Our process technicians move silicon wafers by hand between cassettes, spinners, hot plates and microscopes, and they chip rims and mark front faces. We need hand tweezers made for wafers, with no supply line or power.

1. Hold wafers of 76.2 x 0.38 mm and 100 x 0.525 mm by the rim. A comfortable 5 N squeeze must hold the 100 mm wafer both level and turned over.
2. Touch the front face only within 6 mm of the rim, on no more than 20 mm² in all.
3. Reach no more than 11 mm under the wafer, because our spinner chucks take up the middle.
4. Get under wafers that stand on pins 1.0 mm above a flat plate. Leave at least 16 mm for a gloved finger between the plate and the middle of the lower grip.
5. Take wafers from full cassettes with slots 4.76 mm apart.
6. Keep the gripping area at least 30 mm from the wafer's rim.
7. Open by itself to at least 5 mm, and close under no more than 2.5 N. Expect 200,000 closings.
8. Survive a careless 70 N pinch without staying bent.
9. Be no longer than 140 mm, to fit our trays, and no wider than 14 mm at the wafer end, to enter the notch in our boxes. Weigh no more than 20 g.
10. Work in cleanroom air with deionised water, isopropanol and acetone, and touch wafers at up to 350 °C. Nothing may rub, flake or need oil near a wafer.
11. Cost no more than 25 euros each at 5,000 a year.

## Design

**1. What the wafer asks of the grip**

The 100 mm wafer governs. It weighs 7,854 mm² x 0.525 mm x 0.00233 g/mm³ = 9.6 g, or 0.094 N, and nearly all of it hangs beyond the jaws.

- Level, it pivots on the front of the lower jaw, about 41.5 mm from its centre. Feet pressing 5.7 mm behind that pivot need 0.094 x 41.5 / 5.7 = 0.7 N.
- Turned over, it pivots on the toes of the feet and needs about 1.0 N.

The other load case is the 70 N pinch. It must not reach the wafer in proportion.

**2. Two sprung arms, with no pivot**

A pivot with a separate spring rubs above the wafer and sheds particles, so the arms themselves are the springs. One long strip folded at the rear would save a joint. But a 180 degree fold in hard sheet springs back by an uncertain amount, and one degree there moves a jaw 120 mm away by 2 mm. I use two arms, lapped at a flat heel and spot welded. They can be lined up in a jig first.

**3. Hard 316L sheet**

Plastic jaws are doubtful at 350 °C and in acetone. Plated carbon steel can flake. Stainless steel 316L suits the liquids and the heat when bare. Annealed, it would stay bent after a hard pinch, so I specify it cold rolled to a yield of 700 to 900 MPa.

**4. Soft at the root, stiff under the fingers**

Each arm is 0.6 mm thick at the heel and spring, 1.52 mm at the grip and 0.4 mm at the head.

- **Spring:** each arm turns about 2 degrees (0.034 rad) to close. Bending spreads over about 15 mm of a section 8.7 mm wide, so I = 0.157 mm⁴. The fingers press 38 mm ahead of it: 0.034 x 195,000 x 0.157 / 15 / 38 = 1.8 N. At 0.7 mm thick it would take 2.9 N, which is over the limit.
- **Stress when shut:** 1.8 N x 42 mm / 0.535 mm³ = 140 MPa at the root. At the 5 N squeeze, with 1.1 N pushing back at the feet, it is (5 x 42 - 1.1 x 105) / 0.535 = about 180 MPa, a quarter of the least yield. That leaves out fatigue at the spot welds, where heat softens the sheet, so 200,000 closings must be tested.
- **Grip:** even at the 1.22 mm left under its grooves, the grip is over 8 times as stiff as the spring, so nearly all the bending stays near the heel. Sheet of 2.5 mm would add about 8 g and pass the 20 g limit.

The grip has 39 cross grooves at 1 mm pitch, 0.3 mm deep, from 38 to 76 mm from the heel end. That leaves about 40 mm to the wafer's rim.

**5. A paddle that lies flat while the hand stays up**

The lower jaw is a paddle 12 mm wide, 9.5 mm deep and 0.4 mm thick, so it fits the 1.0 mm gap.

- **Tilt:** it is tilted 16 degrees to the handle. With the paddle flat on a plate, the middle of the lower grip stands about 19 mm up. At 10 degrees only about 13 mm would remain.
- **Depth stop:** a 2.5 mm step behind the paddle meets the wafer's rim.
- **Lead-in:** the convex front edge has a 20 degree bevel on top, ending in a 0.15 mm land. At 15 degrees the grinding wheel would foul the step.

**6. Four feet instead of a lip**

A full lip 12 mm wide with 2.2 mm of flat would touch 26 mm². Four feet, each 1.8 mm wide with rounded edges, touch about 14 mm². The slots between them are 1.6 mm wide, just wider than the sheet is thick, which suits laser cutting.

The feet hang from a solid wall 2.3 mm ahead of the paddle's step. Their step is 3.5 mm, 1 mm deeper than the paddle's, so they land while the shanks are still apart. They tilt 1.9 degrees more than the paddle. Their toes land first, and the soles should come flat as the arms bow at about 5 N.

**7. Shanks that meet before the necks give way**

Beyond the closing force, the feet get 38/102 of the squeeze. At 5 N that is (5 - 1.8) x 0.37 = 1.2 N. The arms' own give takes a little, so I count on 1.1 N.

At 70 N the same lever would put 25 N on the wafer. The necks, 2.6 mm wide at their narrowest, see about 55 MPa for each newton there, so 25 N would bend them for good. From a knee 66 mm from the heel end the arms therefore spread less steeply, and the shanks meet in a hard pinch. I estimate contact from about 20 N, with 6 N on the wafer, 330 MPa in the necks and 390 MPa in the springs. The grooved shanks carry the rest of the 70 N; their stress must be worked out before release. This is still to be tested.

**8. Making 5,000 pairs without costly tooling**

The cost aim rules out milling each bowed arm from solid bar. Both arms start as flat blanks from one sheet and share one handle shape, so one milling plate and program serve both.

- **Blank:** laser cut from 1.52 mm sheet, along the grain.
- **Thickness:** grooves, bevels and tapers are milled while the blank is flat. All tapers are on the outer face, so the inner face needs no milling.
- **Bends:** pressed with overbend. The jaw bends have a 0.6 mm inside radius, 1.5 times the head's thickness, because the sheet is hard. The jaw is then struck flat in a second stroke, with all four feet together.
- **Edges:** the paddle's lead-in is ground. The finger arm is tumbled, the edges of both arms are brushed and the wafer faces polished.
- **Bought parts:** none.

**9. Assembly**

1. Degrease both arms.
2. Lay the paddle arm in the jig, grooves down.
3. Lay the finger arm on it, grooves up, with heels flush and feet centred.
4. Make two 3 mm spot welds, 3 and 7 mm from the heel end, and dress them flush.
5. Trim the opening by hand and try all four feet on a dummy wafer at 5 N.
6. Polish the outside to satin, passivate, wash and pack.

**10. Check against the brief**

| Need | Verdict |
|---|---|
| 1. Hold level at 5 N | Met by calculation: 1.1 N against 0.7 N at the stop, 0.8 N if gripped 3 mm short |
| 1. Hold turned over at 5 N | Missed if gripped 3 mm short, which needs about 2.5 N of clamp; at the stop it holds by only a tenth, and squeezed 5 mm behind the grip's middle it misses: (5 - 2.1) x 33 / 102 = 0.9 N. The grip must move forward, then be tested |
| 2. Front-face contact | Met: to about 5 mm from the rim (limit 6), about 14 mm² (limit 20) |
| 3. Reach under wafer | Met: under 9.5 mm (limit 11) |
| 4. Gap and finger room | Met: 0.4 mm paddle in 1.0 mm, about 19 mm of room (least 16) |
| 5. Full cassette | Missed at full depth; usable with a shallow grip |
| 6. Grip to rim | Met: about 40 mm (least 30) |
| 7. Opening | Met: 6.6 mm at the closest part of the feet (least 5) |
| 7. Closing force | Met by calculation: 1.8 N at the grip's middle (limit 2.5) |
| 7. 200,000 closings | To be tested |
| 8. 70 N pinch | Not shown: shank stress to be worked out. To be tested |
| 9. Length, width, mass | Met: 125 mm (limit 140), 12 mm (limit 14), about 15 g (limit 20) |
| 10. Liquids, heat, cleanliness | Liquids and heat met by bare 316L, with no coating or oil; particles to be tested, as the shanks touch in a hard pinch |
| 11. Cost | Not costed: quotes must be set against the 25 euros before release; served by two pieces, one sheet, a shared handle and no bought parts |

Of these trade-offs I accept only the opening:

- **Cassette:** the next wafer is 4.2 mm above, but over the rim the shut head stands more than 4.5 mm high. In a full cassette the user half closes the jaws first and grips about 3 mm short of the stop, on the outer 2 mm. The wafer must be seated against the stop before it is turned over. Before release, the jaws must be reshaped so that the partly open head passes under the next wafer with the rim at the stop, and tried in a full cassette. The model doesn't have this change yet and still shows the jaws that need the shallow grip.
- **Stop:** the 0.6 mm radius at the foot of the step means that the wafer is brought to it lightly, not pushed home. Rims must be checked for chips there.
- **Opening:** it will vary with the sheet's temper, hence the trimming by hand.
- **Heel:** the lap leaves a fine crevice that must be rinsed and dried, and its faces bear on each other at every closing. If tests show particles or trapped liquid, the lap must be redesigned.

design.py (build123d, millimetres) builds the pieces and their assembly, and ends with product, the parts list, where each made piece names the folder of its shop programs. Its other words: bodies: what moves as one, the first standing still; joins: how the copies of a body hold; joints: a tree, each at 0 in the pose drawn; stops: copies that meet at the end of a range; order: each copy with the way it comes from, and how far; show: about six seconds of the product at work; flexes: a piece that bends as the hinge; yearly: how many are made in a year; spec: the ratings, loads, sizes and flows of such a product.

FILE: design.py
"""Wafer handling tweezers: a finger arm and a paddle arm, spot welded at the heel.

Each arm has its origin at the end of the heel, on the inner face, and reaches toward -x.
"""
from math import acos, atan, copysign, cos, degrees, radians, sin, tan

from build123d import *


# Stock; the arms spring only in this temper
material = "stainless steel 316L"
temper = "cold rolled 2H +CP700 to EN 10088-2, yield 700 to 900 MPa, stress relieved"

# Outline; places along an arm count from the end of the heel
length = 125
heel_radius = 4.8
heel_taper = 2  # degrees a side
head_width = 12
head_from = 114
waist = (24, 4.15, 400)  # place, half width and radius of a corner of the outline
belly = (60, 4.65, 260)
neck = (106.8, 0.95, 11)
shoulder = (111.8, head_width / 2, 0.8)
corners = [waist, belly, neck, shoulder]

# Thickness
grip_thick = 1.52  # 16 gauge sheet, as rolled
spring_thick = 0.6  # the jaws shut under about 1.8 N on the grips
head_thick = 0.4
spring_taper = (24, 37)
neck_taper = (92, 111)
taper_blend = 60

# Bow
root = 15  # the arms part here
root_radius = 40  # a short bend: the arms bear on each other well ahead of the welds, and pry little at them
knee = 66  # from here the arms spread less, so that the shanks meet before the necks are overloaded
knee_gap = 3.1
bow_radius = 200
half_gap = 4.2  # where the heads begin

# Spot welds, dressed flush
weld_places = (3, 7)
nugget = 3

# Grip
groove_from = 38
groove_count = 39
groove_pitch = 1
groove_angle = 90
groove_depth = 0.3
bevel = 0.8

# Jaws, for SEMI M1 wafers of 76.2 x 0.38 and 100 x 0.525
bend_radius = 0.6  # 1.5 thicknesses, across the grain of the cold-rolled sheet
wall_lean = 8  # degrees, as are the tilts
paddle_depth = 9.5
paddle_step = 2.5
paddle_tilt = 16
paddle_radius = 20
paddle_corner = 0.6
lead_in_angle = 20  # steep enough for the wheel to clear the head
lead_in_land = 0.15
finger_length = 3
finger_step = 3.5
finger_tilt = paddle_tilt + 1.9  # the toes land first; as the arms bow under the working squeeze, the soles lie flat
finger_ahead = 2.3  # of the paddle's step
finger_count = 4
finger_width = 1.8
finger_corner = 0.4
edge_round = 0.1  # tumbled

overrun = 1  # of the side profile beyond the outline
flex_at = 19  # middle of the bending in the spring sections
balance = 58

grip_middle = groove_from + groove_pitch * (groove_count - 1) / 2
finger_pitch = (head_width - finger_width) / (finger_count - 1)
slot_width = finger_pitch - finger_width

with BuildLine() as bow:  # inner face of the upper arm, from the side
    FilletPolyline((overrun, 0), (-root, 0), (-knee, knee_gap), (-head_from, half_gap), radius=[root_radius, bow_radius])

# The heads run on in line with their shanks; their top faces start here
spread = (half_gap - knee_gap) / (head_from - knee)
paddle_start = Vector(-head_from, -half_gap)
finger_start = Vector(-head_from, half_gap) + Vector(spread, 1).normalized() * head_thick


def jaw_top(start, x, step, tilt):
    """Top face of a jaw: origin at the foot of its wall, x toward the heel."""
    land = start.X - x - step * tan(radians(wall_lean))
    return Plane(Location((x, 0, start.Y + copysign(land * spread, start.Y) - step), (0, tilt, 0)))


paddle_x = paddle_depth * cos(radians(paddle_tilt)) + head_thick * sin(radians(paddle_tilt)) - length
paddle_top = jaw_top(paddle_start, paddle_x, paddle_step, paddle_tilt)
finger_top = jaw_top(finger_start, paddle_x - finger_ahead, finger_step, finger_tilt)
finger_tip = finger_top.from_local_coords((-finger_length, 0, -head_thick))

with BuildLine() as flank:  # one edge of either arm, from above
    heel = CenterArc((-heel_radius, 0), heel_radius, 0, 90 + heel_taper)
    FilletPolyline(heel @ 1, *[(-s, w) for s, w, _ in corners], (-head_from, head_width / 2), radius=[r for *_, r in corners])

with BuildSketch() as plan:  # either arm as far as its head, from above
    with BuildLine():
        add(flank.line)
        Line((-head_from, head_width / 2), (-head_from, 0))
        mirror(about=Plane.XZ)
    make_face()


def on(curve, place, above=0):
    """The point of the bow or the flank at a place along the arm."""
    return Vector(curve.wire().intersect(Plane.YZ.offset(-place))[0]) + Vector(0, above)


def handle_strip():
    """Heel, spring, grip and neck of the upper arm, wider than their outline."""
    back = [(overrun, spring_thick), (-root, spring_thick), on(bow, spring_taper[0], spring_thick), on(bow, spring_taper[1], grip_thick),
            (-knee, knee_gap + grip_thick), on(bow, neck_taper[0], grip_thick),
            finger_start + Vector(1, -spread) * (head_from - neck_taper[1]), finger_start]
    radii = [root_radius - spring_thick, taper_blend, taper_blend, bow_radius + grip_thick, taper_blend, taper_blend]
    vee = 2 * groove_depth * tan(radians(groove_angle / 2))
    over = bevel / 6
    with BuildPart() as edge_bevel:
        for place in range(spring_taper[0], neck_taper[1] - 2, 2):
            with BuildSketch(Plane.YZ.offset(-place)), Locations((on(flank, place).Y, on(bow, place, grip_thick).Y)):
                Polygon((over, over), (-bevel - over, over), (over, -bevel - over), align=None)
        loft()
        mirror(about=Plane.XZ)
    with BuildPart() as strip:
        with BuildSketch(Plane.XZ):
            with BuildLine():
                add(bow.line)
                FilletPolyline(*back, radius=radii)
                Line(back[0], (overrun, 0))
                Line(back[-1], (-head_from, half_gap))
            make_face()
            for n in range(groove_count):
                with Locations(on(bow, groove_from + n * groove_pitch, grip_thick)):
                    Polygon((0, -groove_depth), (vee, groove_depth), (-vee, groove_depth), align=None, mode=Mode.SUBTRACT)
        extrude(amount=head_width, both=True)
        add(edge_bevel.part, mode=Mode.SUBTRACT)
    return strip.part


def handle():
    """What the two arms have in common."""
    with BuildPart() as part:
        extrude(plan.sketch, amount=half_gap + 2 * grip_thick, both=True)
        add(handle_strip(), mode=Mode.INTERSECT)
    return part.part


def head_line(start, top, step, reach):
    """The top face of a head, from the side: forward, down a wall, and forward again as the jaw."""
    brow = top.origin + (step * tan(radians(wall_lean)), 0, step)
    path = [brow, top.origin, top.from_local_coords((-reach, 0))]
    with BuildLine(mode=Mode.PRIVATE) as line:
        FilletPolyline(start, *[(x, z) for x, _, z in path], radius=[bend_radius + head_thick, bend_radius])
    return line.wire()


def head_strip(start, top, step, reach, width=head_width):
    with BuildPart() as part:
        with BuildSketch(Plane.XZ):
            with BuildLine():
                add(head_line(start, top, step, reach))
                offset(amount=head_thick, side=Side.LEFT)
            make_face()
        extrude(amount=width / 2, both=True)
    return part.part


def make_finger_arm():
    with BuildPart() as arm:
        add(head_strip(finger_start, finger_top, finger_step, finger_length))
        with BuildSketch(), Locations((finger_top.origin.X, 0)), GridLocations(0, finger_pitch, 1, finger_count - 1):
            RectangleRounded(finger_length + overrun, slot_width, finger_corner, align=(Align.MAX, Align.CENTER))
        extrude(amount=half_gap, mode=Mode.SUBTRACT)  # the ends of the slots stand upright, not square to the sheet
        fillet(edges().filter_by(Axis(finger_tip, finger_top.z_dir)).group_by(Axis.X)[0], finger_corner)
        soles = faces().filter_by(finger_top).group_by(Axis.Z)[0]
        fillet(soles.edges().group_by(Axis.X)[0], edge_round)  # runs on from the toes, all round the underside
        add(handle())
    return arm.part


def make_paddle_arm():
    crown = Axis(paddle_top.from_local_coords((paddle_radius - paddle_depth, 0)), paddle_top.z_dir)
    with BuildPart() as paddle:
        add(head_strip(paddle_start, paddle_top, paddle_step, paddle_depth + overrun))
        # Convex front edge, bevelled to slip under the wafer
        with BuildSketch(Plane(crown.position, x_dir=-paddle_top.x_dir, z_dir=(0, 1, 0))):
            land, rise = lead_in_land - head_thick, paddle_radius * tan(radians(lead_in_angle))
            Polygon((0, -paddle_step), (paddle_radius, -paddle_step), (paddle_radius, land), (0, land + rise), align=None)
            Rectangle(paddle_radius - paddle_depth / 2, 2 * paddle_step, align=Align.MIN)
        revolve(axis=crown, mode=Mode.INTERSECT)
        fillet([e for e in edges().filter_by(crown) if abs(e.center().Y) > head_width / 4], paddle_corner)
    with BuildPart() as arm:
        add(handle(), rotation=(180, 0, 0))  # grooves and bevels on the underside
        add(paddle.part)
    return arm.part


lie = degrees(atan((on(bow, balance + 1).Y - on(bow, balance - 1).Y) / 2))
pose = Rot(0, lie, 0) * Pos(balance, 0, on(bow, balance, grip_thick).Y)
pivot = Vector(-flex_at, 0, 0)
lever = finger_tip - pivot
shut = round(degrees(acos(paddle_top.z_dir.dot(paddle_top.origin - pivot) / lever.length)) - paddle_top.z_dir.get_angle(lever), 2)

if __name__ == "__main__":
    assembly = Compound(children=[
        pose * make_paddle_arm(),  # Paddle arm-1
        pose * make_finger_arm(),  # Finger arm-1
    ])

thumb = pose * Pos(-grip_middle, 0, on(bow, grip_middle, grip_thick).Y)
paddle_face = pose * paddle_top.location * Pos(-paddle_depth / 2, 0, 0)
finger_face = pose * finger_top.location * Pos(-finger_length / 2, finger_pitch / 2, -head_thick)
product = {
    "name": "Wafer handling tweezers",
    "yearly": 5000,
    "pieces": {"Paddle arm": {"folder": "paddle_arm", "material": material, "temper": temper, "finish": "satin stainless steel"},
               "Finger arm": {"folder": "finger_arm", "material": material, "temper": temper, "finish": "satin stainless steel"}},
    "bodies": {"paddle": ["Paddle arm-1"], "fingers": ["Finger arm-1"]},
    "joins": [["Finger arm-1", "Paddle arm-1", "weld"]],  # resistance spot welds
    # There is no pivot or opening stop: both arms flex, each by half of this angle, and spring open again
    "joints": [{"name": "squeeze", "type": "hinge", "on": "paddle", "moves": "fingers", "at": (pose * Pos(pivot)).position,
                "axis": [0, -1, 0], "range": [0, shut], "flexes": "Finger arm-1"}],
    "stops": [{"joint": "squeeze", "at": shut, "between": ["Finger arm-1", "Paddle arm-1"]}],
    # After welding, the opening and the lie of the feet are tried on a dummy wafer and trimmed by hand
    "order": [{"put": ["Paddle arm-1"]}, {"put": ["Finger arm-1"], "from": [0, 0, 1], "travel": 20}],
    "show": [{"move": {"squeeze": angle}, "seconds": seconds}
             for angle, seconds in [(shut / 2, 1), (shut, 1), (shut, 1), (0, 1), (shut, 1), (0, 1)]],
    "spec": {"size": [length, head_width, None], "grams": 15, "wafer": 100, "range_c": [15, 350],
             "mates": [["Paddle arm-1", "wafer paddle 100", paddle_face.position, paddle_face.z_axis.direction],
                       ["Finger arm-1", "wafer fingers 100", finger_face.position, -finger_face.z_axis.direction]],
             "wetted": ["Paddle arm-1", "Finger arm-1"], "meets": ["deionised water", "isopropanol", "acetone"],
             "spot_welds": [{"d": nugget, "at": (pose * Pos(-place, 0, 0)).position} for place in weld_places],
             # The working squeeze, which clamps with 1.1 N; in a full pinch the shanks meet and limit that to 6 N
             "loads": [{"joint": "squeeze", "newtons": 5, "at": thumb.position, "way": [0, 0, -1]}]},
}
